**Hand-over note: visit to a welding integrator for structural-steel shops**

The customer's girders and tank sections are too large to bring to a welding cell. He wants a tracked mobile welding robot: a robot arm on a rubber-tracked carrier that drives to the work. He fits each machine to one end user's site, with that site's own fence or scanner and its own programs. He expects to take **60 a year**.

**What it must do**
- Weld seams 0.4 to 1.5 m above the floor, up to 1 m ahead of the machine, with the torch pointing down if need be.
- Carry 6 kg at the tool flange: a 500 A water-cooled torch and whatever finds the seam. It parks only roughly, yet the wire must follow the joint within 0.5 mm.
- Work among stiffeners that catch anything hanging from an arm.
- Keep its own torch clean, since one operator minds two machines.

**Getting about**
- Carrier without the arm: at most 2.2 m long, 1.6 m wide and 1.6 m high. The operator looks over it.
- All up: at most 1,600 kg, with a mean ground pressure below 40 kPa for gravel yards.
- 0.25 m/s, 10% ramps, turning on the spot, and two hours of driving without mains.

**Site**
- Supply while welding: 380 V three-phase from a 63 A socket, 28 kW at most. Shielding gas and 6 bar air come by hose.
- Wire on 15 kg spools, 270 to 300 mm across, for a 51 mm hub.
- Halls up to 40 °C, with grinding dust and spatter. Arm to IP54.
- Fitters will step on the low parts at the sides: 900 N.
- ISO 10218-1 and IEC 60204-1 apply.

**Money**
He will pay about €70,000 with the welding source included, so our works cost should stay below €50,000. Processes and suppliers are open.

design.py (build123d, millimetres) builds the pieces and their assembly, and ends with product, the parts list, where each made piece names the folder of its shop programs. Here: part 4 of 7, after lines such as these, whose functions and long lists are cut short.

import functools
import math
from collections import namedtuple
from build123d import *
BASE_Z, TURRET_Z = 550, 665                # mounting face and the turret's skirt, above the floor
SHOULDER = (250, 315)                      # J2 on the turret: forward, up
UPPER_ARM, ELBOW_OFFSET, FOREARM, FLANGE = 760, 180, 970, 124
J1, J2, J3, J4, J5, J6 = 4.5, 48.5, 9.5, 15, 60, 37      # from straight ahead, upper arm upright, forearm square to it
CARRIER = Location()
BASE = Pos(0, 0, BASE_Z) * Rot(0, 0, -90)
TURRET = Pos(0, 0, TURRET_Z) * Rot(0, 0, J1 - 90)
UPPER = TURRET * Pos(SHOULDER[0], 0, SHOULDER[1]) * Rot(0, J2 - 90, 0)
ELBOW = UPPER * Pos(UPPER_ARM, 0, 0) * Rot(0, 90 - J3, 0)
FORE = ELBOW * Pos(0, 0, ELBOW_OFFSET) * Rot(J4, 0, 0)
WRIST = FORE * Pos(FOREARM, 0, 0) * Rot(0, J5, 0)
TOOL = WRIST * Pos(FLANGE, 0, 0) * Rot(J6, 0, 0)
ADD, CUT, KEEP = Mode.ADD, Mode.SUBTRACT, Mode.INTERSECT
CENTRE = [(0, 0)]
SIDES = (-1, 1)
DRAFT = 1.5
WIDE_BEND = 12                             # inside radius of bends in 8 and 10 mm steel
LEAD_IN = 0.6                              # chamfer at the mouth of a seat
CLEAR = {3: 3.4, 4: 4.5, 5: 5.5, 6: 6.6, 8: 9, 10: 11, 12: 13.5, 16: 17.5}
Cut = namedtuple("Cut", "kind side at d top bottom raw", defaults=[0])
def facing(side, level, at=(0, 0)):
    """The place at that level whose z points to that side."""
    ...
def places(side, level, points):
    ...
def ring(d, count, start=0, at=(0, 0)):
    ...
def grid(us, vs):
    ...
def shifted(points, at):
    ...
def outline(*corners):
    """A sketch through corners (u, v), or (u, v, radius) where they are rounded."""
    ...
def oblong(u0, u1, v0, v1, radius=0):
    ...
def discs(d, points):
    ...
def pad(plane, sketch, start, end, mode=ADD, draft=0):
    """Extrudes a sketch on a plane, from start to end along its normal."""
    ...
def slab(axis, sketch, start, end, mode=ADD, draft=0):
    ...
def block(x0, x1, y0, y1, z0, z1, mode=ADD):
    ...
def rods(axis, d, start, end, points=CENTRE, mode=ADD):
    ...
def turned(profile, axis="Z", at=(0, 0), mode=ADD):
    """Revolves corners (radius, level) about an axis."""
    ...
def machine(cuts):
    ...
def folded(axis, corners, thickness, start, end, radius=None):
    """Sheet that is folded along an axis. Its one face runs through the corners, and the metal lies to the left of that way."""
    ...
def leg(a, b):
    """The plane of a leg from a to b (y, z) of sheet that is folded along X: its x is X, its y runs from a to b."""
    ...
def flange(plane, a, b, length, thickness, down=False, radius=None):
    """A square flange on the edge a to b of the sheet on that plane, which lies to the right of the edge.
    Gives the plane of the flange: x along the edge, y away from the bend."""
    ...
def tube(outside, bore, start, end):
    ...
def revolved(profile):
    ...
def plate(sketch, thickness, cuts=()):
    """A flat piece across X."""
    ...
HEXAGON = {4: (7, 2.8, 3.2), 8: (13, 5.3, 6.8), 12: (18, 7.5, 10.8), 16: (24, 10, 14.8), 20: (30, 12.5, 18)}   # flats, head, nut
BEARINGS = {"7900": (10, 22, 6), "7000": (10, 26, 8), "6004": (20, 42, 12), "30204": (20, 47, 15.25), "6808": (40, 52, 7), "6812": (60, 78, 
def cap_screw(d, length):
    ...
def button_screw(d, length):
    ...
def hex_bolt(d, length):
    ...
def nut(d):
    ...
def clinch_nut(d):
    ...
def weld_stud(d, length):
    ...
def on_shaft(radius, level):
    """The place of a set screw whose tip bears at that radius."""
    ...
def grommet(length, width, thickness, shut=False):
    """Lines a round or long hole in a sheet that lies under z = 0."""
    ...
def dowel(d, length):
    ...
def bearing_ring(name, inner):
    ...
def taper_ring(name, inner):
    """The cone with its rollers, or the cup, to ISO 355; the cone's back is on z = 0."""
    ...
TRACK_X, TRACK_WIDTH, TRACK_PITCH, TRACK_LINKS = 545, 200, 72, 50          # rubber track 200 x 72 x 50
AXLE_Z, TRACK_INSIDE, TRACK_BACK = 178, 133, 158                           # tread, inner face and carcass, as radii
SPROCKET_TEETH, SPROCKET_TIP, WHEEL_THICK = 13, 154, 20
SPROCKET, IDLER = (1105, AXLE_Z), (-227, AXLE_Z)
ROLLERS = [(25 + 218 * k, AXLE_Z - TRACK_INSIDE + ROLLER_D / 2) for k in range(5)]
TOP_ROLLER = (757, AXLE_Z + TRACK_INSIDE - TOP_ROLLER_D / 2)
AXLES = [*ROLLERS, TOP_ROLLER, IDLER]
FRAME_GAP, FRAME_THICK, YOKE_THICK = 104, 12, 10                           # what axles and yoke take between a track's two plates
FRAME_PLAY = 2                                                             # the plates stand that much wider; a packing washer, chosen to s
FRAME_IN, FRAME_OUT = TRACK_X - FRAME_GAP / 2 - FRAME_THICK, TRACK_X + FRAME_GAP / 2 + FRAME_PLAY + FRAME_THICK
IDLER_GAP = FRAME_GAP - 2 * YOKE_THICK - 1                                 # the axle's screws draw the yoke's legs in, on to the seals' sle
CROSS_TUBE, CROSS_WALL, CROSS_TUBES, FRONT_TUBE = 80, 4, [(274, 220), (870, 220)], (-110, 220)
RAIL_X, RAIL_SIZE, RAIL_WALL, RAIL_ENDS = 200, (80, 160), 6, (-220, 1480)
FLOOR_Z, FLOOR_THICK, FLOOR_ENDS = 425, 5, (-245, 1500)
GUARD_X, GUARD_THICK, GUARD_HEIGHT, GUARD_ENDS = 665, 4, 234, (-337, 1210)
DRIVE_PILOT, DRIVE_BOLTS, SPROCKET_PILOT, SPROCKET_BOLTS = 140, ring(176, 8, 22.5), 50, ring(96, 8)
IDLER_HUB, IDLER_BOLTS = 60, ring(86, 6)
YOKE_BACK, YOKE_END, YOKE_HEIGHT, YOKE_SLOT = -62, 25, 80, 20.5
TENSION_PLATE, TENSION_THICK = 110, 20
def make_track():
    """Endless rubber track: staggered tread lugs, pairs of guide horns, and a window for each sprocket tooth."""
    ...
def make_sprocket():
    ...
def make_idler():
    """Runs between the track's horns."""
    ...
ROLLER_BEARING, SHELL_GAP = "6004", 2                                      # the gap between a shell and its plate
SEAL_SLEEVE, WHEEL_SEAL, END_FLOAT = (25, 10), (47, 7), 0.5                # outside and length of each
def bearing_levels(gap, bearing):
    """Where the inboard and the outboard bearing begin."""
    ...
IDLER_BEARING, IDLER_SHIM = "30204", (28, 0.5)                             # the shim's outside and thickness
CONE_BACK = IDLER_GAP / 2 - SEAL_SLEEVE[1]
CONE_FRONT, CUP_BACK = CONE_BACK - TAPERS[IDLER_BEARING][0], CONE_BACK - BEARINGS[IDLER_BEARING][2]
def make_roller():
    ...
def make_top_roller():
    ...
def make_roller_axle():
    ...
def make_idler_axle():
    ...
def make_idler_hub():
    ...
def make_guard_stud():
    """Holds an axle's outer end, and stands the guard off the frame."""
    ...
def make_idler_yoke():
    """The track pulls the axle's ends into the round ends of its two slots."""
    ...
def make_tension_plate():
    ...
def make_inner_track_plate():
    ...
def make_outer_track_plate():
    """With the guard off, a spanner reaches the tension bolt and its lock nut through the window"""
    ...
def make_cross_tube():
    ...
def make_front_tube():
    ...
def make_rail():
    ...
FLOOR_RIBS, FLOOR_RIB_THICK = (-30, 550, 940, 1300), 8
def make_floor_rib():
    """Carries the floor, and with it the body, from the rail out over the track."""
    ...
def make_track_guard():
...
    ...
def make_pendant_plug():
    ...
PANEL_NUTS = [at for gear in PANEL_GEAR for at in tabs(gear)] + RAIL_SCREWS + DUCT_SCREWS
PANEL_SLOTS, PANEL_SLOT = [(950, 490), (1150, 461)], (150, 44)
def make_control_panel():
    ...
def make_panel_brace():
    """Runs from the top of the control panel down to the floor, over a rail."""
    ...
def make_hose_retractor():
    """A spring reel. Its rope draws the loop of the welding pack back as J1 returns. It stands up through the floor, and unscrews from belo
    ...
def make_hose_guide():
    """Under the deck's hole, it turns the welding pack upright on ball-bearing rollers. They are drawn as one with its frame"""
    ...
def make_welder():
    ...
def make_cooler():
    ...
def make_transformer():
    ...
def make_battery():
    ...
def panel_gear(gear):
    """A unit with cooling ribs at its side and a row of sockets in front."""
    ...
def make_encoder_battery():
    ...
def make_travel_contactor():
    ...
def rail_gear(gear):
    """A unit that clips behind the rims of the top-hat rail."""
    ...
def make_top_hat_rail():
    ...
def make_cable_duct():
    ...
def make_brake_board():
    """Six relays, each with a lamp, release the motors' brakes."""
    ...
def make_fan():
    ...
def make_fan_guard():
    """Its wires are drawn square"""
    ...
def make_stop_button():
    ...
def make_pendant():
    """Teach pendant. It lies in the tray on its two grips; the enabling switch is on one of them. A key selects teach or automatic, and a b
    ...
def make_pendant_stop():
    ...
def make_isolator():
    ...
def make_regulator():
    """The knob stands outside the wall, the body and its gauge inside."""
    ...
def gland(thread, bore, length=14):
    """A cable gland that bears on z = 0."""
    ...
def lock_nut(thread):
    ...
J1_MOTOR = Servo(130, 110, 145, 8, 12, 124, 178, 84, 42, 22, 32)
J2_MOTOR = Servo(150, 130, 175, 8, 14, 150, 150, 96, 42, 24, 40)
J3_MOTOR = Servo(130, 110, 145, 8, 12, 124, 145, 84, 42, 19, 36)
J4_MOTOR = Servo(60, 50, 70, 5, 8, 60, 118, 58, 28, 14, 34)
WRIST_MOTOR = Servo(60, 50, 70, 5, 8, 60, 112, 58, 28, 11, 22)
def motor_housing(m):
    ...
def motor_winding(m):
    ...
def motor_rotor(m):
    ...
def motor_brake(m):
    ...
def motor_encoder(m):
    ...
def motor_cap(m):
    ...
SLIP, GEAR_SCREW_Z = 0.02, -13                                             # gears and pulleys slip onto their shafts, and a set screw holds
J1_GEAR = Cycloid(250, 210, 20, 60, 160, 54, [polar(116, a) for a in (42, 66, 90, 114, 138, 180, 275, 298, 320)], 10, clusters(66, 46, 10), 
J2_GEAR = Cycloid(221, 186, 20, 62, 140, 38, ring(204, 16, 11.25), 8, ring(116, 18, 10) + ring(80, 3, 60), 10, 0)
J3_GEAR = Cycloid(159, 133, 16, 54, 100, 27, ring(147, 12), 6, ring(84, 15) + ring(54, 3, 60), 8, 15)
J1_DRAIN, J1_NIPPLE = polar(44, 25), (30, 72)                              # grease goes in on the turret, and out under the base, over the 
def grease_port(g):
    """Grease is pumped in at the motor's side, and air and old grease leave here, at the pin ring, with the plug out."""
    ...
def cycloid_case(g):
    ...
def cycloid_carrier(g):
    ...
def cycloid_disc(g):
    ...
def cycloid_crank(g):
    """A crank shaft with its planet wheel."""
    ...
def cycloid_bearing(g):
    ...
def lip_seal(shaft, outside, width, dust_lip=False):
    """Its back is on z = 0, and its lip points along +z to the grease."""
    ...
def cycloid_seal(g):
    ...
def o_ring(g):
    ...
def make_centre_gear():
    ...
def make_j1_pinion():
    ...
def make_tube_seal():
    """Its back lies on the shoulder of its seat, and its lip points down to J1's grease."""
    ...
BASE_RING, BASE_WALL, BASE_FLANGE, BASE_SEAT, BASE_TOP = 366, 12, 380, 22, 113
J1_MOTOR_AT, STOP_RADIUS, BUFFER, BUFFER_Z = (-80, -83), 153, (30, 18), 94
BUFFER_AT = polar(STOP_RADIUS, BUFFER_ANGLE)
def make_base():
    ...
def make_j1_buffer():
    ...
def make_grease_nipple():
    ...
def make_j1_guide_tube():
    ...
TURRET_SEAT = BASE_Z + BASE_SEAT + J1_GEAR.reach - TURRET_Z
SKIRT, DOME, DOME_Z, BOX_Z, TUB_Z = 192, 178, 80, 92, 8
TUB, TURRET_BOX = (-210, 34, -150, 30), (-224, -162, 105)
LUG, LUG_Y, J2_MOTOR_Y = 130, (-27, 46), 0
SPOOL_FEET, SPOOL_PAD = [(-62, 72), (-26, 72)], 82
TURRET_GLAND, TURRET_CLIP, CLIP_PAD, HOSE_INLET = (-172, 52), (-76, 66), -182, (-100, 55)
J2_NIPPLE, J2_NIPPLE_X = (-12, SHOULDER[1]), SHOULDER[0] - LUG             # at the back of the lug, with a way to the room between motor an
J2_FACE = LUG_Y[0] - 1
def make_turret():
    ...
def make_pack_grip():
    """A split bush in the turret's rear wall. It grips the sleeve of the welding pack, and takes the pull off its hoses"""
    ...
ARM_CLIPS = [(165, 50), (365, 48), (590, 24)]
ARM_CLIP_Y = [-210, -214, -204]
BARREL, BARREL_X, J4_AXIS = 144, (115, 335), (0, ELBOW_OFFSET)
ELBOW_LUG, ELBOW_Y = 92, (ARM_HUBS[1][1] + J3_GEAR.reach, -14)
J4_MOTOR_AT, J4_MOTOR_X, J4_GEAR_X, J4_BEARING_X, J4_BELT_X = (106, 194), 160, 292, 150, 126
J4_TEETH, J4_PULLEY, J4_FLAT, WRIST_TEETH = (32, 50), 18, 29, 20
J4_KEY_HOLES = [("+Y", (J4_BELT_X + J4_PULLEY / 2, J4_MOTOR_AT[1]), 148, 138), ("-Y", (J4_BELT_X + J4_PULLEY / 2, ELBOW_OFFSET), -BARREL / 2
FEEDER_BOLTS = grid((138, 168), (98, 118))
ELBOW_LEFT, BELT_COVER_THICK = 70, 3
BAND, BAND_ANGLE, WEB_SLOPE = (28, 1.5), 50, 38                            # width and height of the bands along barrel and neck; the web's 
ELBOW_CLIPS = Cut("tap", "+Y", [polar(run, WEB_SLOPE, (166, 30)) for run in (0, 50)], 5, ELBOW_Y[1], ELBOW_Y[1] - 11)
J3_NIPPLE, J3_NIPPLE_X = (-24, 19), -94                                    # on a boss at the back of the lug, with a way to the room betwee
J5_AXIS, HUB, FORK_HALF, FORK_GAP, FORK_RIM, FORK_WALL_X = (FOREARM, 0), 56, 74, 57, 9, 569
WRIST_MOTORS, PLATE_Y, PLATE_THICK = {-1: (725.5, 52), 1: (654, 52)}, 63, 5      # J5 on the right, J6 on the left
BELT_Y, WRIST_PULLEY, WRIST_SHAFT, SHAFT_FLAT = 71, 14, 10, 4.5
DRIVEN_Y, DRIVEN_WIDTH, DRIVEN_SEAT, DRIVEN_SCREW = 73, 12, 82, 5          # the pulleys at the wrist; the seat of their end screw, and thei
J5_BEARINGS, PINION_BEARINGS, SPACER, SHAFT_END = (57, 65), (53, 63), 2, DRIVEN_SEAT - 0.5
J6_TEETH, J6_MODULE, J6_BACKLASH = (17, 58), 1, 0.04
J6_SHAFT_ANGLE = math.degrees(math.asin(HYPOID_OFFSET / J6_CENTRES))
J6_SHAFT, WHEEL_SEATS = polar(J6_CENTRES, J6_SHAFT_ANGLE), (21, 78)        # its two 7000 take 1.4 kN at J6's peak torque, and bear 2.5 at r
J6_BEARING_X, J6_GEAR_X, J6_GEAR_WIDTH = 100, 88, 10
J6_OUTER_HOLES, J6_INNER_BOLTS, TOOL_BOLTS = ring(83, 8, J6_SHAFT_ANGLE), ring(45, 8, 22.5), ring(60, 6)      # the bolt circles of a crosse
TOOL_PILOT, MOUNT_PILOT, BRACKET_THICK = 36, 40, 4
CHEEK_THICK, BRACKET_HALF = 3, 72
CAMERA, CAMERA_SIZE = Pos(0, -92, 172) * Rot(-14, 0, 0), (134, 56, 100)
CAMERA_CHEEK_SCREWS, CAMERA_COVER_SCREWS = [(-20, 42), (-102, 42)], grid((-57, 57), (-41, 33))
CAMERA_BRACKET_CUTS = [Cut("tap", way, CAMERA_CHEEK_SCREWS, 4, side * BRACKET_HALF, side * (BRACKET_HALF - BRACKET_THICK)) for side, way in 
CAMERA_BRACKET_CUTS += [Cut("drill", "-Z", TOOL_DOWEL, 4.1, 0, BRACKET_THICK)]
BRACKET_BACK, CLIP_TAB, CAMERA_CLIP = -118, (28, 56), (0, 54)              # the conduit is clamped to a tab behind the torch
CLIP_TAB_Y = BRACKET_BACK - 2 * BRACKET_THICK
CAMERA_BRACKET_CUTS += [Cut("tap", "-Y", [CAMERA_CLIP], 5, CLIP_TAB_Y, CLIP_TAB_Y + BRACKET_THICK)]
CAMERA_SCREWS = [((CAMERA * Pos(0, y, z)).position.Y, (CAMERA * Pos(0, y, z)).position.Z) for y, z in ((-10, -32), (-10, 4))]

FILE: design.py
def make_camera_bracket():
    top, edge = Plane.XY, BRACKET_HALF - 2 * BRACKET_THICK
    with BuildPart() as part:
        pad(top, oblong(-edge, edge, BRACKET_BACK, -4) + discs(76, CENTRE) - discs(TOOL_PILOT + 0.3, CENTRE) - discs(CLEAR[4], TOOL_BOLTS), 0, BRACKET_THICK)
        flange(top, (edge, -4), (edge, BRACKET_BACK), 46, BRACKET_THICK)
        flange(top, (-edge, BRACKET_BACK), (-edge, -4), 46, BRACKET_THICK)
        flange(top, (CLIP_TAB[0] / 2, BRACKET_BACK), (-CLIP_TAB[0] / 2, BRACKET_BACK), CLIP_TAB[1], BRACKET_THICK)
        machine(CAMERA_BRACKET_CUTS)
    return part.part


def make_camera_cheek():
    y, z = CAMERA_SCREWS[1]
    cheek = outline((-4, 30, 4), (-4, 72, 6), (y + 10, z + 14, 6), (-118, z + 14, 6), (-118, 30, 4))
    return plate(cheek - discs(CLEAR[5], CAMERA_SCREWS) - discs(CLEAR[4], CAMERA_CHEEK_SCREWS) - outline((-56, 72, 3), (-104, 60, 3), (-104, 108, 3)), CHEEK_THICK)


def make_camera():
    a, b, c = (size / 2 for size in CAMERA_SIZE)
    with BuildPart() as part:
        slab("X", oblong(-b, b, -c, c, 4), -a, a)
        rods("X", 14, -BRACKET_HALF, BRACKET_HALF, [(-10, -32), (-10, 4)])
        for side in SIDES:
            rods("X", 5, side * BRACKET_HALF, side * (BRACKET_HALF - 10), [(-10, -32), (-10, 4)], CUT)
        slab("Z", oblong(8 - a, a - 8, 8 - b, b - 8, 3), c, c - 2, CUT)
        rods("Z", 26, c - 2, c - 8, [(-42, 0), (0, 0), (42, 0)], CUT)
        rods("Z", 14, -c, -c - 16, [(-40, 6), (40, 6)])
        slab("Z", oblong(-a - 1, a + 1, -b - 1, b + 1) - oblong(0.6 - a, a - 0.6, 0.6 - b, b - 0.6), c - 9, c - 8.2, CUT)      # the seam of its front cap
        for side in SIDES:
            rods("Y", 6.5, side * b, side * (b - 2.5), CAMERA_COVER_SCREWS, CUT)
            rods("Y", 5.5, side * (b - 0.5), side * (b - 2.5), CAMERA_COVER_SCREWS)
    return part.part


FEEDER, FEEDER_WIRE, FEEDER_SHELF, HOOD = (-228, -20, -98, 32, 146, 274), (-30, 200), 138, 24
FEEDER_FEET = grid((-180, -44), (-76, 10))
DRIVE_PLATE = FEEDER_WIRE[0] - 11
FEED_ROLLS, FEED_ROLL = [(-150, FEEDER_WIRE[1] - 15.6), (-100, FEEDER_WIRE[1] - 15.6)], 30
SHELF_THICK, DOOR_KNOB, WINDOW, WATER_BLOCK = 8, (-124, 172), (-182, -65, 188, 244), (-200, -100, 108, 164)
GAS_VALVE = (4, 168)
BRACKET_BAR, BRACKET_BELLY = (78, 130), 68                                 # the bar's edges at its screws, and its lower edge over the J3 motor
BEND_RELIEF = (13, 12)                                                     # depth and radius of the relief at the shelf's bend


def make_feeder_bracket():
    face = Plane((0, ELBOW_LEFT + 2, 0), x_dir=(-1, 0, 0), z_dir=(0, 1, 0))
    top = FEEDER_SHELF - SHELF_THICK - WIDE_BEND
    (low, high), waist = BRACKET_BAR, top - BEND_RELIEF[0]
    with BuildPart() as part:
        pad(face, outline((-180, low, 6), (-120, low), (-30, BRACKET_BELLY), (40, BRACKET_BELLY), (198, top - 24, 6), (198, top), (10, top),
                          (10, waist, BEND_RELIEF[1]), (-20, waist, 30), (-100, high), (-180, high, 6)), 0, SHELF_THICK)
        flange(face, (10, top), (198, top), 156, SHELF_THICK, down=True, radius=WIDE_BEND)
        rods("Y", CLEAR[8], ELBOW_LEFT, ELBOW_LEFT + 2 + SHELF_THICK, FEEDER_BOLTS, CUT)
        rods("Z", CLEAR[6], top, FEEDER_SHELF, FEEDER_FEET, CUT)
    return part.part


def make_feeder_case():
    """The case on four insulating feet, with the drive plate and the pancake motor behind it."""
    x0, x1, y0, y1, z0, z1 = FEEDER
    with BuildPart() as part:
        slab("X", outline((y0, z0), (y1 - 2, z0), (y1 - 2, z0 + 2), (y1 - 42, z0 + 2), (y1 - 42, z1), (y0, z1, 10)), x0, x1)
        block(x0 + 2, x1 - 2, y0 + 2, y1, z0 + 2, z1 - 2, CUT)
        for x in (x0, x1 - 2):
            block(x, x + 2, y1 - 43, y1 - 2, z0, z1 - 10)
        block(x1 - 1, x1 + HOOD, y0 + 30, y1 - 42, z1 - 2, z1)
        block(x0 + 1, x1 - 1, DRIVE_PLATE - 8, DRIVE_PLATE, z0 + 1, z1 - 1)
        rods("Y", 110, y0 + 6, DRIVE_PLATE - 8, [((x0 + x1) / 2, FEEDER_WIRE[1] + 8)])
        rods("Z", 20, FEEDER_SHELF, z0 + 6, FEEDER_FEET)
        rods("Z", 6, FEEDER_SHELF, FEEDER_SHELF + 11, FEEDER_FEET, CUT)
        slab("Y", oblong(*WATER_BLOCK), y0 - 24, y0)
        block(*WATER_BLOCK[:2], y0 - 1, y0 + 1, z0, WATER_BLOCK[3])
        for x, z in FEED_ROLLS:
            rods("Y", FEED_ROLL, DRIVE_PLATE, DRIVE_PLATE + 19, [(x, z + FEED_ROLL + 1.2)])           # pressure rolls on their arms
            block(x - 20, x + 20, DRIVE_PLATE, DRIVE_PLATE + 19, z + 44, z + 54)
        for x in (-180, -70):
            slab("Z", oblong(x - 20, x + 20, y1 - 60, y1 - 43, 2), z1 - 1, z1 + 3)                    # hinges of the door
        block(DOOR_KNOB[0] - 8, DOOR_KNOB[0] + 8, y1 - 12, y1 - 2, z0 + 1, DOOR_KNOB[1] + 8)
        for x, inward in ((x0, 1), (x1, -1)):
            rods("X", 24, x, x + 12 * inward, [FEEDER_WIRE])
        rods("X", 20, x1, x1 - 12, [GAS_VALVE])
        for axis, d, start, end, at in FEEDER_TAPS:
            rods(axis, d, start, end, [at], CUT)
    return part.part


WATER_PORTS = [(x, way, (FEEDER[2] - 12, z)) for z in (WATER_BLOCK[3] - 13, WATER_BLOCK[2] + 13) for x, way in zip(WATER_BLOCK[:2], SIDES)]
FEEDER_TAPS = [("X", 12, FEEDER[0], FEEDER[0] + 10, FEEDER_WIRE), ("X", 12, FEEDER[1], FEEDER[1] - 10, FEEDER_WIRE), ("X", 12, FEEDER[1], FEEDER[1] - 10, GAS_VALVE),
               ("Y", 6, FEEDER[3] - 2, FEEDER[3] - 12, DOOR_KNOB), *[("Y", 10, DRIVE_PLATE, DRIVE_PLATE - 8, at) for at in FEED_ROLLS],
               *[("X", 12, x, x - 10 * way, at) for x, way, at in WATER_PORTS]]


def make_feeder_door():
    """Shut by a captive thumb screw."""
    x0, x1, _, y1, z0, z1 = FEEDER
    with BuildPart() as part:
        folded("X", [(y1, z0 + 3), (y1, z1 - 8), (y1 - 8, z1), (y1 - 42, z1)], 2, x0, x1 + HOOD)
        slab("Y", outline((x1, z0), (x1 + HOOD, z0), (x1 + HOOD, z1 - 20)), y1 + 1, y1 - 3, CUT)
        slab("Y", oblong(*WINDOW, 8), y1, y1 - 2, CUT)
        rods("Y", 26, y1, y1 + 14, [DOOR_KNOB])
        rods("Y", 6, y1 - 10, y1, [DOOR_KNOB])
    return part.part


def make_feeder_window():
    with BuildPart() as part:
        slab("Y", oblong(*WINDOW, 8), FEEDER[3], FEEDER[3] - 2)
    return part.part


def fitting(*corners):
    """Screws into the feeder with an M12 stub."""
    return revolved([(0, -8), (6, -8), (6, 0), *corners])


def make_torch_socket():
    return fitting((19, 0), (19, 12), (16, 14), (16, 22), (0, 22))


def make_liner_coupling():
    return fitting((9, 0), (9, 14), (6, 16), (6, 50), (0, 50))


def make_hose_coupling():
    return fitting((8, 0), (8, 8), (9, 8), (9, 24), (5, 30), (0, 30))


def make_gas_valve():
    return fitting((13, 0), (13, 22), (7, 22), (7, 34), (4, 34), (4, 44), (0, 44))


def make_feed_roll():
    r = FEED_ROLL / 2
    return revolved([(0, -8), (5, -8), (5, 0), (r, 0), (r, 10), (r - 0.8, 11), (r, 12), (r, 18), (0, 18)])


SPOOL, SPOOL_Y, SPOOL_D, SPOOL_WIDTH, SPOOL_BORE = (-205, 280), 100, 270, 100, 51      # D270 spool
SPOOL_THICK, SPOOL_THROAT = 8, 30
SPOOL_CUTS = [Cut("drill", "-Z", SPOOL_FEET, CLEAR[8], SPOOL_PAD, SPOOL_PAD + SPOOL_THICK)]
LINER_EDGE = [(-398, 350), (-336, 402)]


def liner_tab():
    """The plane of the tab that holds the liner."""
    a, b = Vector(LINER_EDGE[0][0], 0, LINER_EDGE[0][1]), Vector(LINER_EDGE[1][0], 0, LINER_EDGE[1][1])
    out = Vector(0, 1, 0).cross((a - b).normalized())
    return Plane((a + b) / 2 + out * (SPOOL_THICK + WIDE_BEND) + Vector(0, SPOOL_Y + 70, 0), x_dir=(b - a).normalized(), z_dir=out)


def make_spool_bracket():
    face = Plane((0, SPOOL_Y + SPOOL_THICK, 0), x_dir=(1, 0, 0), z_dir=(0, -1, 0))
    foot = SPOOL_PAD + SPOOL_THICK + WIDE_BEND
    with BuildPart() as part:
        pad(face, outline((-84, foot), (-6, foot), (-6, foot + 24), (-162, 306), LINER_EDGE[1], LINER_EDGE[0], (-250, 236), (-84, foot + 24, SPOOL_THROAT)) - discs(CLEAR[12], [SPOOL]), 0, SPOOL_THICK)
        flange(face, (-6, foot), (-84, foot), 36, SPOOL_THICK, radius=WIDE_BEND)
        flange(face, *LINER_EDGE, 76, SPOOL_THICK, down=True, radius=WIDE_BEND)
        machine(SPOOL_CUTS)
        pad(liner_tab(), discs(16.5, CENTRE), -SPOOL_THICK, 0, CUT)
    return part.part


# Spool, hub and guard are built along z from the bracket's face.
def make_spool_guard():
    with BuildPart() as part:
        turned([(7, 0), (165, 0), (165, 112), (163, 112), (163, 2), (7, 2)])
        slab("Z", outline((-50, -20), (-200, -130), (-200, 200), (-70, 200), (-50, 20)), 0, 112, CUT)
    return part.part


def make_spool_spindle():
    with BuildPart() as part:
        turned([(0, 2), (34, 2), (34, 8), (15, 8), (15, 100), (0, 100)])
        rods("Z", 12, 2, 28, mode=CUT)
    return part.part


def make_spool_hub():
    with BuildPart() as part:
        turned([(15.05, 8.1), (44, 8.1), (44, 14), (SPOOL_BORE / 2, 14), (SPOOL_BORE / 2, 14 + SPOOL_WIDTH + 12), (0, 14 + SPOOL_WIDTH + 12), (0, 100.1), (15.05, 100.1)])
    return part.part


def make_spool_knob():
    with BuildPart() as part:
        slab("Z", discs(84, CENTRE) - discs(24, ring(92, 6)) - discs(SPOOL_BORE, CENTRE), 14 + SPOOL_WIDTH, 26 + SPOOL_WIDTH)
    return part.part


def make_spool():
    r, z0, z1 = SPOOL_D / 2, 14, 14 + SPOOL_WIDTH
    with BuildPart() as part:
        turned([(SPOOL_BORE / 2, z0), (r, z0), (r, z0 + 5), (72, z0 + 5), (72, z1 - 5), (r, z1 - 5), (r, z1), (66, z1), (66, z1 - 30), (32, z1 - 30), (32, z1), (SPOOL_BORE / 2, z1)])
        with Locations((0, 0, z1)), PolarLocations(102, 20):
            Box(56, 3, 3)
    return part.part


def make_liner_socket():
    return revolved([(0, -26), (5, -26), (8, -20), (8, 0), (13, 0), (13, 10), (9, 12), (6, 70), (0, 70)])


# ================================================================ zero marks
# Each joint has a mark and a pointer, whose ticks meet at its zero; that gives the motor's turn, and the encoder gives the rest.
# Both are thin tags on a round face
MARKS = {"J1": ((182.9, 98), (182.6, 112)), "J2": ((93, -83), (93, -75)), "J3": ((66.5, -85), (66.5, -75)), "J4": ((72, 320), (72, 334)), "J5": ((45, -53), (45, -43)), "J6": ((53.5, 107), (53.5, 117))}
POINTERS = {"J1": ((192, 1), (191.55, 15)), "J2": ((96.2, -94), (95.45, -87)), "J3": ((69.6, -94), (68.95, -88.5)), "J4": ((72, 338), (72, 352)), "J5": ((36, -40.5), (36, -33.5)), "J6": ((35, -4.5), (35, -0.8))}


def zero_tag(a, b, width=14, thickness=0.8):
    half = math.degrees(width / (2 * a[0]))
    with BuildPart() as part:
        revolve(Rot(0, 0, -half) * (Plane.XZ * outline(a, (a[0] + thickness, a[1]), (b[0] + thickness, b[1]), b)), Axis.Z, 2 * half)
        slab("Y", outline((a[0] + 0.5, a[1]), (a[0] + 1, a[1]), (b[0] + 1, b[1]), (b[0] + 0.5, b[1])), -0.3, 0.3, CUT)
    return part.part


def make_rating_plate():
    with BuildPart() as part:
        slab("Z", oblong(-27, 27, -20, 20, 2), 0, 0.8)
        rods("Z", 4, 0.8, 1.6, grid((-23, 23), (-16, 16)))
    return part.part


# ================================================================ where the units lie
def across_track(side, level, at):
    """A place at that distance from the carrier's middle, with z pointing outward."""
    return facing("+X" if side > 0 else "-X", side * level, at)


def both_tracks(level, points, inward=False):
    return [across_track(side, level, at) * Rot(180 * inward, 0, 0) for side in SIDES for at in points]


def plates_at(level, thickness):
    """The two places of a flat piece whose inner face lies at that distance from the middle."""
    return [Pos(-level - thickness, 0, 0), Pos(level, 0, 0)]


def stacked(frames, side, level, points=CENTRE):
    return [frame * at for frame in frames for at in places(side, level, points)]


def at_each(part, spots, frame=CARRIER):
    return [frame * at * part for at in spots]

ROLLER_PLACES, TOP_ROLLER_PLACES, IDLER_PLACES = (both_tracks(TRACK_X, points) for points in (ROLLERS, [TOP_ROLLER], [IDLER]))
WHEELS = ROLLER_PLACES + TOP_ROLLER_PLACES + IDLER_PLACES
WHEEL_BEARINGS = [at * Pos(0, 0, z) for at in WHEELS[:-2] for z in bearing_levels(FRAME_GAP, ROLLER_BEARING)]
IDLER_BEARINGS = [at * Rot(turn, 0, 0) * Pos(0, 0, -CONE_BACK) for at in IDLER_PLACES for turn in (0, 180)]
AXLE_ENDS = [at * Rot(turn, 0, 0) * Pos(0, 0, -gap / 2) for at in WHEELS for gap in [IDLER_GAP if at in IDLER_PLACES else FRAME_GAP] for turn in (0, 180)]      # z points inward
WHEEL_SEALS = [at * Pos(0, 0, SHELL_GAP + LEAD_IN) for at in AXLE_ENDS]
DRIVES = both_tracks(FRAME_IN, [SPROCKET])
HINGES = [door * Pos(0, 0, z) for door in DOORS for z in HINGE_Z]
LOCKS = [door * Pos(0, LATCH_Y, 0) for door in DOORS[:2]]
LOCK_RODS = [at * Pos(ROD_X, 0, 0) * Rot(turn, 0, 0) for at in LOCKS for turn in (0, 180)]
STOP_BUTTONS = [facing("+Y", REAR, STOP_BUTTON), Pos(*WELL_STOP, WELL_Z + SHEET)]
ARM_SOCKET, SIGNAL_SOCKET = (facing("-Y", PEDESTAL_WEBS[1], (c.x, SOCKET_Z)) for c in (POWER, SIGNAL))
GUARD_SOCKET, PENDANT_SOCKET = facing("+Y", REAR, GUARD_INLET), Pos(*PENDANT_HOLE, TRAY_Z)
SWITCH_NUTS = [*places("-Y", REAR - SHEET, [STOP_BUTTON, ISOLATOR, BATTERY_SWITCH]), *places("+Y", REAR, REGULATORS), facing("-Z", WELL_Z, WELL_STOP),
               facing("-Z", TRAY_Z - SHEET, PENDANT_HOLE), facing("-Y", REAR - SHEET, GUARD_INLET)]
PENDANT = Pos(520, 480, TRAY_Z + SHEET)
CATCHES = [Pos(side * INSIDE, sum(DOOR_Y) / 2, DOOR_Z[1]) * Rot(0, 0, 90 + 90 * side) for side in SIDES]
# Earth studs: on each door, on the wall beside its hinges, and the main one on the floor
DOOR_STUDS = stacked(DOORS, "+X", SHEET - PIVOT, [DOOR_EARTH])
EARTH_STUDS = DOOR_STUDS + places("+Y", WALL_Y + SHEET, WALL_EARTHS) + places("-Y", REAR - SHEET, WALL_EARTHS) + [Pos(*FLOOR_EARTH, FLOOR_Z)]
CHAMFER = leg(WALL[1], WALL[2]).location
DECK_SLOPE = leg(DECK[1], DECK[2]).location
CLEANER_PLACE = Pos(CLEANER[0], WALL_Y, CLEANER[1])
BOARD_PLACE = facing("+X", PANEL_X + BOARD_LIFT - PANEL_THICK, BOARD)

J1_CASE, J1_CARRIER = TURRET * Pos(0, 0, TURRET_SEAT), BASE * Pos(0, 0, BASE_SEAT + J1_GEAR.reach)
J2_CASE, J2_CARRIER = TURRET * facing("+Y", J2_FACE, SHOULDER), UPPER * facing("+Y", J2_FACE)
J3_CASE, J3_CARRIER = ELBOW * facing("+Y", ELBOW_Y[0]), UPPER * facing("+Y", ELBOW_Y[0], (UPPER_ARM, 0))
J4_CASE, J4_OUT = ELBOW * facing("+X", J4_GEAR_X, J4_AXIS), FORE * facing("+X", J4_GEAR_X)
J5_CASE, J5_OUT = FORE * facing("+Y", -FORK_GAP, J5_AXIS), WRIST * facing("+Y", -FORK_GAP)
J1_SERVO = TURRET * Pos(*J1_MOTOR_AT, TUB_Z) * Rot(0, 0, 180)
J2_SERVO = TURRET * facing("+Y", J2_MOTOR_Y, SHOULDER)
J3_SERVO = ELBOW * facing("+Y", ELBOW_Y[1]) * Rot(0, 0, -90)
J4_SERVO = ELBOW * facing("+X", J4_MOTOR_X, J4_MOTOR_AT) * Rot(0, 0, 180)
WRIST_SERVOS = [FORE * facing("+Y", -PLATE_Y, WRIST_MOTORS[-1]), FORE * facing("-Y", PLATE_Y, WRIST_MOTORS[1])]
MOTOR_PLATES = [at * Rot(180, 0, 0) for at in WRIST_SERVOS]
J4_PULLEYS = [J4_SERVO * Pos(0, 0, J4_BELT_X - J4_MOTOR_X), ELBOW * facing("+X", J4_BELT_X, J4_AXIS)]
MOTOR_PULLEYS = stacked(WRIST_SERVOS, "+Z", -WRIST_MOTOR.reach)
WRIST_SHAFTS = [FORE * facing("-Y", 0, J5_AXIS), WRIST * facing("+Y", 0)]
SET_SCREWS = [*[at * on_shaft(m.shaft / 2, GEAR_SCREW_Z) for at, m in ((J1_SERVO, J1_MOTOR), (J2_SERVO, J2_MOTOR), (J3_SERVO, J3_MOTOR))],
              *[at * on_shaft(d / 2, J4_PULLEY / 2) for at, d in zip(J4_PULLEYS, (J4_MOTOR.shaft, 2 * J4_FLAT))],
              *[at * on_shaft(WRIST_MOTOR.shaft / 2, WRIST_PULLEY / 2) for at in MOTOR_PULLEYS], *[at * on_shaft(SHAFT_FLAT, DRIVEN_Y + DRIVEN_SCREW) for at in WRIST_SHAFTS]]
J6_PINION = WRIST * facing("+X", 0, J6_SHAFT) * Rot(0, 0, J6_SHAFT_ANGLE + (J6_SHAFT_ANGLE - J6) * J6_TEETH[1] / J6_TEETH[0])
J5_RINGS = [WRIST_SHAFTS[0] * Pos(0, 0, y) for y in J5_BEARINGS]
WRIST_RINGS = [WRIST_SHAFTS[1] * Pos(0, 0, y) for y in PINION_BEARINGS] + [J6_PINION * Pos(0, 0, x) for x in WHEEL_SEATS]
SPACERS = [at * Pos(0, 0, end - SPACER) for at, *ends in ((WRIST_SHAFTS[0], J5_BEARINGS[1], DRIVEN_Y), (WRIST_SHAFTS[1], PINION_BEARINGS[1], DRIVEN_Y), (J6_PINION, WHEEL_SEATS[0], J6_GEAR_X)) for end in ends]
SCREW_PLUGS = [BASE * facing("-Z", 1, J1_DRAIN), *[ELBOW * facing(side, face, at) * Pos(0, 0, -0.5) for side, at, face, _ in J4_KEY_HOLES]]
NIPPLES = [TURRET * Pos(*J1_NIPPLE, DOME_Z), TURRET * facing("-X", J2_NIPPLE_X, J2_NIPPLE), ELBOW * facing("-X", J3_NIPPLE_X, J3_NIPPLE)]
GREASE_PLUGS = [at * grease_port(g) * Pos(0, 0, 3) for at, g in ((J1_CASE, J1_GEAR), (J2_CASE, J2_GEAR), (J3_CASE, J3_GEAR))]
HEAD = TOOL * facing("+X", 0)
REEL = TURRET * facing("+Y", SPOOL_Y + SPOOL_THICK, SPOOL)
CLIPS = [UPPER * facing("-Y", y - 2, at) * Rot(0, 0, 180) for at, y in zip(ARM_CLIPS, ARM_CLIP_Y)] + [TURRET * facing("-Y", CLIP_PAD, TURRET_CLIP) * Rot(0, 0, 180)]
CLIPS += [ELBOW * at * Rot(0, 0, -WEB_SLOPE) for at in places("+Y", ELBOW_CLIPS.top, ELBOW_CLIPS.at)]
CLIPS += [HEAD * facing("-Y", CLIP_TAB_Y, CAMERA_CLIP)]
# Steel bands tie the conduit to its neighbour before the turret's cover, and to the blue hose behind the elbow: the place, and the way that it runs there.
BANDS = [((100, -195, 132), (4, -1, 3)), ((-84, 100, -80), (8, -1, -4))]
# Where the mark and the pointer of each joint lie: z along its axis, x through the tick.
TAGS = {"J1": (BASE * Rot(0, 0, 90), TURRET * Rot(0, 0, 90)), "J2": (TURRET * facing("+Y", 0, SHOULDER), UPPER * facing("+Y", 0) * Rot(0, 0, 90)),
        "J3": (ELBOW * facing("+Y", 0) * Rot(0, 0, 180), UPPER * facing("+Y", 0, (UPPER_ARM, 0)) * Rot(0, 0, -90)),
        "J4": (ELBOW * facing("+X", 0, J4_AXIS) * Rot(0, 0, 195), FORE * facing("+X", 0) * Rot(0, 0, 195)),
        "J5": (FORE * facing("+Y", 0, J5_AXIS) * Rot(0, 0, -60), WRIST * facing("+Y", 0) * Rot(0, 0, -60)), "J6": (WRIST * facing("+X", 0) * Rot(0, 0, 90), HEAD * Rot(0, 0, 90))}
RATING_PLATE = TURRET * Pos(-184, TURRET_BOX[2], 0) * Rot(DRAFT, 0, 0) * facing("+Y", 0, (0, 65))
WORK_CLAMP = Pos(330, -640, 0) * Rot(0, 0, 160)
COUPLINGS = [facing("+X" if way > 0 else "-X", x, at) for x, way, at in WATER_PORTS]


if __name__ == "__main__":
    assembly = Compound(children=[
        *at_each(make_cross_tube(), [Pos(0, y, z) for y, z in CROSS_TUBES]),  # Cross tube
        Pos(0, *FRONT_TUBE) * make_front_tube(),  # Front tube-1
        *at_each(make_inner_track_plate(), plates_at(FRAME_IN, FRAME_THICK)),  # Inner track plate
        *at_each(make_outer_track_plate(), plates_at(FRAME_OUT - FRAME_THICK, FRAME_THICK)),  # Outer track plate
        *at_each(make_tension_plate(), [facing("+Y", TENSION_PLATE, (side * TRACK_X, AXLE_Z)) * Rot(0, 0, 90 - 90 * side) for side in SIDES]),  # Tension plate
        *at_each(make_rail(), [Pos(side * RAIL_X, sum(RAIL_ENDS) / 2, FLOOR_Z - FLOOR_THICK - RAIL_SIZE[1] / 2) * Rot(0, 0, 90) for side in SIDES]),  # Rail
        *at_each(make_floor_rib(), [Pos(0, y, 0) * Rot(0, 0, -90 * side) * Pos(-FLOOR_RIB_THICK / 2, 0, 0) for side in SIDES for y in FLOOR_RIBS]),  # Floor rib
        CARRIER * make_floor(),  # Floor-1
        *at_each(make_floor_nut(), places("-Z", FLOOR_Z - FLOOR_THICK, FLOOR_SCREWS)),  # Floor nut
        Pos(*CABLE_HOLE, FLOOR_Z) * grommet(50, 50, FLOOR_THICK),  # Floor grommet-1
        Pos(0, 0, FLOOR_Z) * grommet(SERVICE_HOLE, SERVICE_HOLE, FLOOR_THICK, shut=True),  # Floor plug-1
        *at_each(make_pedestal_rib(), plates_at(RAIL_X - RIB_THICK / 2, RIB_THICK)),  # Pedestal rib
        *at_each(make_pedestal_web(), [Pos(0, y, 0) * Rot(0, 0, 90) for y in PEDESTAL_WEBS]),  # Pedestal web
        ARM_SOCKET * flange_socket(POWER),  # Arm socket-1
        ARM_SOCKET * loom_plug(POWER),  # Arm plug-1
        SIGNAL_SOCKET * flange_socket(SIGNAL),  # Signal socket-1
        SIGNAL_SOCKET * loom_plug(SIGNAL),  # Signal plug-1
        *at_each(cap_screw(4, 12), stacked([ARM_SOCKET], "-Z", -RIB_THICK - 3, square(POWER.screws, (0, 0))) + stacked([SIGNAL_SOCKET], "-Z", -RIB_THICK - 3, square(SIGNAL.screws, (0, 0)))),  # Arm socket screw
        Pos(0, 0, BASE_Z) * make_pedestal_top(),  # Pedestal top-1
        *at_each(make_bumper_stay(), [Pos(x - STAY_THICK / 2, 0, 0) for x, _ in BUMPER_SCREWS]),  # Bumper stay
        *at_each(make_travel_gearmotor(), DRIVES),  # Travel gearmotor
        *at_each(make_travel_output(), DRIVES),  # Travel output
        *at_each(cap_screw(10, 25), stacked(DRIVES, "+Z", FRAME_THICK, DRIVE_BOLTS)),  # Gearmotor screw
        *at_each(make_sprocket(), places("+X", -TRACK_X - WHEEL_THICK / 2, [SPROCKET]) + places("+X", TRACK_X - WHEEL_THICK / 2, [SPROCKET])),  # Sprocket
        *at_each(cap_screw(10, 35), stacked(DRIVES, "+Z", DRIVE_REACH + WHEEL_THICK, SPROCKET_BOLTS)),  # Sprocket screw
        *at_each(make_roller(), ROLLER_PLACES),  # Roller
        *at_each(make_top_roller(), TOP_ROLLER_PLACES),  # Top roller
        *at_each(make_roller_axle(), ROLLER_PLACES + TOP_ROLLER_PLACES),  # Roller axle
        *at_each(make_idler_hub(), IDLER_PLACES),  # Idler hub
        *at_each(make_idler(), stacked(IDLER_PLACES, "+Z", -WHEEL_THICK / 2)),  # Idler
        *at_each(cap_screw(8, 30), stacked(IDLER_PLACES, "+Z", WHEEL_THICK / 2, IDLER_BOLTS)),  # Idler screw
        *at_each(make_idler_axle(), IDLER_PLACES),  # Idler axle
        *at_each(bearing_ring(ROLLER_BEARING, True), WHEEL_BEARINGS),  # Wheel bearing inner
        *at_each(bearing_ring(ROLLER_BEARING, False), WHEEL_BEARINGS),  # Wheel bearing outer
        *at_each(taper_ring(IDLER_BEARING, True), IDLER_BEARINGS),  # Idler bearing inner
        *at_each(taper_ring(IDLER_BEARING, False), IDLER_BEARINGS),  # Idler bearing outer
        *at_each(tube(IDLER_SHIM[0], BEARINGS[IDLER_BEARING][0], 0, IDLER_SHIM[1]), stacked(IDLER_PLACES, "-Z", CONE_FRONT)),  # Idler shim
        *at_each(tube(SEAL_SLEEVE[0], BEARINGS[ROLLER_BEARING][0], 0, SEAL_SLEEVE[1]), AXLE_ENDS),  # Seal sleeve
        *at_each(lip_seal(SEAL_SLEEVE[0], *WHEEL_SEAL, dust_lip=True), WHEEL_SEALS),  # Wheel seal
        *at_each(make_idler_yoke(), [Pos(side * TRACK_X, *IDLER) for side in SIDES]),  # Idler yoke
        *at_each(hex_bolt(20, 220), places("-Y", YOKE_BACK + HEXAGON[20][1], [(side * TRACK_X, AXLE_Z) for side in SIDES])),  # Tension bolt
        *at_each(nut(20), places("-Y", TENSION_PLATE, [(side * TRACK_X, AXLE_Z) for side in SIDES])),  # Tension nut
        *at_each(hex_bolt(12, 30), both_tracks(FRAME_IN, AXLES, inward=True)),  # Axle bolt
        *at_each(tube(37, 13, 0, FRAME_PLAY), both_tracks(TRACK_X + FRAME_GAP / 2, AXLES)),  # Axle packer
        *at_each(make_guard_stud(), both_tracks(FRAME_OUT, AXLES)),  # Guard stud
        *at_each(make_track(), [Pos(side * TRACK_X, 0, AXLE_Z) for side in SIDES]),  # Track
        *at_each(make_track_guard(), plates_at(GUARD_X, GUARD_THICK)),  # Track guard
        *at_each(hex_bolt(8, 16), both_tracks(GUARD_X + GUARD_THICK, AXLES)),  # Guard screw
        middle(WELDER) * make_welder(),  # Welder-1
        middle(COOLER) * make_cooler(),  # Cooler-1
        middle(TRANSFORMER) * make_transformer(),  # Transformer-1
        *at_each(make_battery(), [middle(pack) for pack in BATTERIES]),  # Battery
        CARRIER * make_control_panel(),  # Control panel-1
        *at_each(make_panel_brace(), [Pos(0, y, 0) for y in BRACES]),  # Panel brace
        *at_each(cap_screw(6, 12), places("+Z", FLOOR_Z + BRACE_THICK, BRACE_SCREWS) + places("+X", PANEL_X, [(y, BRACE_TOP) for y in BRACES])),  # Brace screw
        Pos(*RETRACTOR, FLOOR_UNDER) * make_hose_retractor(),  # Hose retractor-1
        *at_each(cap_screw(6, 12), places("-Z", FLOOR_UNDER - BRACE_THICK, shifted(RETRACTOR_FEET, RETRACTOR)) + places("+Z", FLOOR_Z + BRACE_THICK, shifted(GUIDE_FEET, HOSE_HOLE))),  # Retractor screw
        Pos(*HOSE_HOLE, FLOOR_Z) * make_hose_guide(),  # Hose guide-1
        *at_each(cap_screw(8, 16), places("+Z", FLOOR_Z + FOOT, FLOOR_SCREWS)),  # Floor screw
        *at_each(panel_gear(BIG_DRIVES[0]), [on_panel(gear) for gear in BIG_DRIVES]),  # Large servo drive
        *at_each(panel_gear(SMALL_DRIVES[0]), [on_panel(gear) for gear in SMALL_DRIVES]),  # Small servo drive
        on_panel(MOTION_CONTROLLER) * panel_gear(MOTION_CONTROLLER),  # Motion controller-1
        on_panel(COMPUTER) * panel_gear(COMPUTER),  # Computer-1
        on_panel(TRAVEL_CONTROLLER) * panel_gear(TRAVEL_CONTROLLER),  # Travel controller-1
        on_panel(ENCODER_BATTERY) * make_encoder_battery(),  # Encoder battery-1
        on_panel(TRAVEL_CONTACTOR) * make_travel_contactor(),  # Travel contactor-1
        *at_each(clinch_nut(5), places("-X", PANEL_X - PANEL_THICK, PANEL_NUTS)),  # Panel nut
        *at_each(grommet(*PANEL_SLOT, PANEL_THICK), places("+X", PANEL_X, PANEL_SLOTS)),  # Panel grommet
        *at_each(cap_screw(5, 10), places("+X", PANEL_X + 3, [at for gear in PANEL_GEAR for at in tabs(gear)])),  # Panel screw
        Pos(PANEL_X, 0, RAIL_Z) * make_top_hat_rail(),  # Top hat rail-1
        *at_each(button_screw(5, 8), places("+X", PANEL_X + 1, RAIL_SCREWS)),  # Rail screw
        *at_each(make_cable_duct(), [Pos(PANEL_X, 0, z) for z in DUCT_Z]),  # Cable duct
        *at_each(button_screw(5, 8), places("+X", PANEL_X + 2, DUCT_SCREWS)),  # Duct screw
        on_panel(BREAKER) * rail_gear(BREAKER),  # Breaker-1
        on_panel(DRIVE_BREAKER) * rail_gear(DRIVE_BREAKER),  # Drive breaker-1
        on_panel(CHARGER_BREAKER) * rail_gear(CHARGER_BREAKER),  # Charger breaker-1
        on_panel(CONTACTOR) * rail_gear(CONTACTOR),  # Contactor-1
        on_panel(SAFETY_RELAY) * rail_gear(SAFETY_RELAY),  # Safety relay-1
        on_panel(BATTERY_FUSES) * rail_gear(BATTERY_FUSES),  # Battery fuses-1
        on_panel(SUPPLY) * rail_gear(SUPPLY),  # Power supply-1
        on_panel(PLC) * rail_gear(PLC),  # PLC-1
        on_panel(CHARGER) * rail_gear(CHARGER),  # Charger-1
        *at_each(rail_gear(END_CLAMPS[0]), [on_panel(clamp) for clamp in END_CLAMPS]),  # End clamp
        BOARD_PLACE * make_brake_board(),  # Brake board-1
        *at_each(tube(4.2, 3, 0, BOARD_LIFT), places("+X", PANEL_X - PANEL_THICK, BOARD_POSTS)),  # Board standoff
        *at_each(cap_screw(3, 8), places("+Z", 1.6, BOARD_HOLES), BOARD_PLACE),  # Board screw
        *at_each(make_side_panel(), plates_at(INSIDE, SHEET)),  # Side panel
        CARRIER * make_front_wall(),  # Front wall-1
        CARRIER * make_roof(),  # Roof-1
        CARRIER * make_screen_well(),  # Screen well-1
        *at_each(make_well_end(), [Pos(0, WELL[2] - 5 - SHEET, 0), Pos(0, WELL[3] + 5, 0)]),  # Well end
        *at_each(make_sill(), [Pos(0, 0, FLOOR_Z + SILL_THICK) * Rot(0, 180, 0), Pos(0, 0, FLOOR_Z)]),  # Sill

        *at_each(tube(17, 6.4, 0, SILL_WASHER), places("+Z", FLOOR_Z + SILL_THICK, BODY_SCREWS)),  # Sill washer
        *at_each(cap_screw(6, 12), places("+Z", FLOOR_Z + SILL_THICK + SILL_WASHER, BODY_SCREWS)),  # Sill screw
        *at_each(tube(12, 5.3, 0, BODY_PLAY), both_tracks(FLOOR_EDGE, SIDE_SCREWS)),  # Side packer
        CARRIER * make_deck(),  # Deck-1
        CARRIER * make_hump(),  # Hump-1
        CARRIER * make_bumper(),  # Bumper-1
        Pos(0, FENCE_Y + 1, 0) * make_fence(),  # Fence-1
        *at_each(make_hump_cheek(), plates_at(HUMP_X - SHEET, SHEET)),  # Hump cheek
        *at_each(make_bumper_wing(), [wing_place(side) for side in SIDES]),  # Bumper wing
        *at_each(make_bumper_end(), plates_at(INSIDE, SHEET)),  # Bumper end
        *at_each(button_screw(5, 12), both_tracks(HALF_WIDTH, SIDE_SCREWS)),  # Side screw
        *at_each(button_screw(8, 16), places("-Y", BUMPER[2][0], BUMPER_SCREWS)),  # Bumper screw
        *at_each(make_front_door(), DOORS[:2]),  # Front door
        *at_each(make_rear_door(), DOORS[2:]),  # Rear door
        *at_each(make_hinge_bracket(), HINGES),  # Hinge bracket
        *at_each(make_hinge_barrel(), HINGES),  # Hinge barrel
        *at_each(make_door_latch(), [at * Pos(-PIVOT, LATCH_Y, 0) for at in DOORS[:2]]),  # Door latch
        *at_each(make_lock_case(), LOCKS),  # Lock case
        *at_each(make_lock_rod(), LOCK_RODS),  # Lock rod
        *at_each(weld_stud(4, 8), stacked(LOCKS, "+X", SHEET - PIVOT, LOCK_STUDS)),  # Lock stud
        *at_each(nut(4), stacked(LOCKS, "+X", SHEET - PIVOT + 3, LOCK_STUDS)),  # Lock case nut
        *at_each(make_door_strip(), [at * Pos(SHEET - PIVOT, 0, 0) for at in DOORS[2:]]),  # Door strip
        *at_each(make_door_catch(), CATCHES),  # Door catch
        *at_each(weld_stud(4, 8), stacked(CATCHES, "+X", 0, CATCH_STUDS)),  # Catch stud
        *at_each(nut(4), stacked(CATCHES, "+X", 3, CATCH_STUDS)),  # Catch nut
        *at_each(weld_stud(8, 12), EARTH_STUDS),  # Earth stud
        *at_each(tube(15, 8.4, 0.8, 2), EARTH_STUDS),  # Earth lug
        *at_each(nut(8), [at * Pos(0, 0, 2) for at in EARTH_STUDS]),  # Earth nut
        LID * make_lid(),  # Lid-1
        *at_each(make_lid_hinge_base(), [Pos(LID_AXIS[0], y, LID_AXIS[1]) for y in LID_HINGES]),  # Lid hinge base
        *at_each(make_lid_hinge_leaf(), [Pos(0, y, 0) for y in LID_HINGES], LID),  # Lid hinge leaf
        *at_each(clinch_nut(4), places("-Z", ROOF_Z - SHEET, LID_HINGE_SCREWS)),  # Lid hinge nut
        Pos(*WELL_HOLE, WELL_Z + SHEET) * grommet(WELL_GROMMET, WELL_GROMMET, SHEET),  # Well grommet-1
        *at_each(button_screw(4, 8), places("+Z", ROOF_Z + 3, LID_HINGE_SCREWS)),  # Lid hinge screw
        *at_each(weld_stud(4, 8), places("-Z", 8 - SHEET, LID_STUDS + SCREEN_STUDS), LID),  # Lid stud
        *at_each(nut(4), places("-Z", 3, LID_STUDS + SCREEN_STUDS), LID),  # Lid nut
        LID * make_screen(),  # Screen-1
        Pos(450, sum(WELL[2:]) / 2, WELL_Z + SHEET) * make_keyboard(),  # Keyboard-1
        *at_each(make_headlamp(), places("-Y", NOSE_Y, LAMPS)),  # Headlamp
        *at_each(make_headlamp_reflector(), places("-Y", NOSE_Y, LAMPS)),  # Headlamp reflector
        *at_each(clinch_nut(4), places("+Y", NOSE_Y + SHEET, LAMP_SCREWS)),  # Lamp nut
        *at_each(button_screw(4, 12), places("-Y", NOSE_Y - 8, LAMP_SCREWS)),  # Lamp screw
        *at_each(make_battery_hatch(), [Pos(*at, TRAY_Z) for at in HATCHES]),  # Battery hatch
        *at_each(clinch_nut(5), places("-Z", TRAY_Z - SHEET, TRAY_SCREWS)),  # Hatch nut
        *at_each(button_screw(5, 8), places("+Z", TRAY_Z + SHEET, TRAY_SCREWS)),  # Hatch screw
        *at_each(make_bumper_sensor(), places("-Y", BUMPER[2][0], BUMPER_SENSORS)),  # Bumper sensor
        *at_each(make_antenna(), places("-Z", 0, [(x, ANTENNA_RUN) for x in ANTENNAS]), CHAMFER),  # Antenna
        *at_each(lock_nut(12), places("+Z", SHEET, [(x, ANTENNA_RUN) for x in ANTENNAS]), CHAMFER),  # Antenna nut
        *at_each(button_screw(4, 8), places("-Z", 0, SPARE_SCREWS), CHAMFER),  # Blanking screw
        *at_each(nut(4), places("+Z", SHEET, SPARE_SCREWS), CHAMFER),  # Blanking nut
        Pos(*RECEIVER, ROOF_Z) * make_receiver_aerial(),  # Receiver aerial-1
        facing("-Z", ROOF_Z - SHEET, RECEIVER) * nut(8),  # Aerial nut-1
        Pos(*BEACON, ROOF_Z) * make_beacon_base(),  # Beacon base-1
        Pos(*BEACON, ROOF_Z) * make_beacon_dome(),  # Beacon dome-1
        *at_each(nut(4), places("-Z", ROOF_Z - SHEET, BEACON_SCREWS)),  # Beacon nut
        DECK_SLOPE * facing("-Z", 0, (HOSE_HOLE[0], down_deck(HOSE_HOLE[1]))) * make_hose_grommet(),  # Hose grommet-1
        CLEANER_PLACE * make_cleaner_body(),  # Cleaner body-1
        CLEANER_PLACE * make_cleaner_motor(),  # Cleaner motor-1
        CLEANER_PLACE * make_cleaner_cylinder(),  # Cleaner cylinder-1
        CLEANER_PLACE * make_cleaner_cutter(),  # Cleaner cutter-1
        CLEANER_PLACE * make_cleaner_guard(),  # Cleaner guard-1
        CLEANER_PLACE * make_cleaner_valve(),  # Cleaner valve-1
        *at_each(cap_screw(8, 16), places("+Y", WALL_Y + SHEET, CLEANER_SCREWS)),  # Cleaner screw
        *at_each(make_fan(), places("-Y", REAR - SHEET, FANS)),  # Fan
        *at_each(make_fan_guard(), places("+Y", REAR, FANS)),  # Fan guard
        *at_each(button_screw(4, 12), places("+Y", REAR + FAN_WIRE, [at for fan in FANS for at in square(FAN_SCREWS, fan)])),  # Fan screw
        *at_each(make_stop_button(), STOP_BUTTONS),  # Stop button
        PENDANT * make_pendant(),  # Pendant-1
        PENDANT * Pos(*PENDANT_STOP) * make_pendant_stop(),  # Pendant stop-1
        Pos(0, WALL_Y + SHEET, 0) * filter_mat(LOUVRE_MAT, CLEANER_SCREWS),  # Louvre filter-1
        Pos(0, WALL_Y + SHEET, 0) * filter_magnet(LOUVRE_MAT),  # Louvre filter magnet-1
        Pos(0, REAR - SHEET - FILTER, 0) * filter_mat(INTAKE_MAT),  # Intake filter-1
        Pos(0, REAR - SHEET - FILTER, 0) * filter_magnet(INTAKE_MAT),  # Intake filter magnet-1
        facing("+Y", REAR, ISOLATOR) * make_isolator(),  # Isolator-1
        facing("+Y", REAR, BATTERY_SWITCH) * make_isolator(),  # Battery switch-1
        *at_each(make_regulator(), places("+Y", REAR - SHEET, REGULATORS)),  # Regulator
        *at_each(lock_nut(22), SWITCH_NUTS),  # Switch nut
        facing("+Y", REAR, INLET) * gland(40, 27),  # Supply gland-1
        Pos(*LEAD_HOLE, TRAY_Z) * gland(40, 32),  # Deck gland-1
        facing("-Z", TRAY_Z - SHEET, LEAD_HOLE) * lock_nut(40),  # Deck gland nut-1
        *at_each(make_safety_socket(), [PENDANT_SOCKET, GUARD_SOCKET]),  # Safety socket
        PENDANT_SOCKET * make_pendant_plug(),  # Pendant plug-1
        facing("-Y", REAR - SHEET, INLET) * lock_nut(40),  # Supply gland nut-1
        *at_each(gland(25, 21), places("+Y", REAR, OUTLETS)),  # Hose gland
        *at_each(lock_nut(25), places("-Y", REAR - SHEET, OUTLETS)),  # Hose gland nut
        BASE * make_base(),  # Base-1
        BASE * Pos(*BUFFER_AT, BUFFER_Z) * make_j1_buffer(),  # J1 buffer-1
        BASE * Pos(*BUFFER_AT, BUFFER_Z + BUFFER[1] - 12) * cap_screw(12, 25),  # Buffer screw-1
        *at_each(dowel(10, 24), places("+Z", -14, BASE_DOWELS), BASE),  # Base dowel
        *at_each(tube(30, 17, 0, 3), places("+Z", 20, BASE_BOLTS), BASE),  # Base washer
        *at_each(hex_bolt(16, 45), places("+Z", 23, BASE_BOLTS), BASE),  # Base bolt
        J1_CASE * cycloid_case(J1_GEAR),  # J1 reducer case-1
        J1_CARRIER * cycloid_carrier(J1_GEAR),  # J1 reducer carrier-1
        *at_each(cycloid_disc(J1_GEAR), [Pos(0, 0, z - J1_GEAR.reach) for z in (24, 36)], J1_CARRIER),  # J1 cycloid disc
        *at_each(cycloid_crank(J1_GEAR), places("+Z", 0, ring(2 * J1_GEAR.crank, 3)), J1_CARRIER),  # J1 crank
        *at_each(cycloid_bearing(J1_GEAR), [Pos(0, 0, z - J1_GEAR.reach) for z in (12, 49)], J1_CASE),  # J1 main bearing
        J1_CASE * Pos(0, 0, 6.5 - J1_GEAR.reach) * cycloid_seal(J1_GEAR),  # J1 lip seal-1
        J1_CASE * Pos(0, 0, 3.5) * o_ring(J1_GEAR),  # J1 O-ring-1
        J1_CASE * make_centre_gear(),  # J1 centre gear-1
        J1_SERVO * make_j1_pinion(),  # J1 pinion-1
        *at_each(cap_screw(10, 25), places("-Z", 11, J1_GEAR.output_bolts), BASE),  # J1 output screw
        BASE * Pos(0, 0, BASE_SEAT) * make_j1_guide_tube(),  # J1 guide tube-1
        TURRET * make_turret(),  # Turret-1
        *at_each(make_grease_nipple(), NIPPLES),  # Grease nipple
        TURRET * facing("-X", TUB[0], HOSE_INLET) * make_pack_grip(),  # Pack grip-1
        TURRET * facing("-Z", 2) * make_tube_seal(),  # Tube seal-1
        *at_each(cap_screw(10, 60), places("+Z", TUB_Z, J1_GEAR.bolts), TURRET),  # J1 case screw
        J1_SERVO * motor_housing(J1_MOTOR),  # J1 motor housing-1
        J1_SERVO * motor_winding(J1_MOTOR),  # J1 motor winding-1
        J1_SERVO * motor_rotor(J1_MOTOR),  # J1 motor rotor-1
        J1_SERVO * motor_brake(J1_MOTOR),  # J1 motor brake-1
        J1_SERVO * motor_encoder(J1_MOTOR),  # J1 motor encoder-1
        J1_SERVO * motor_cap(J1_MOTOR),  # J1 motor cap-1
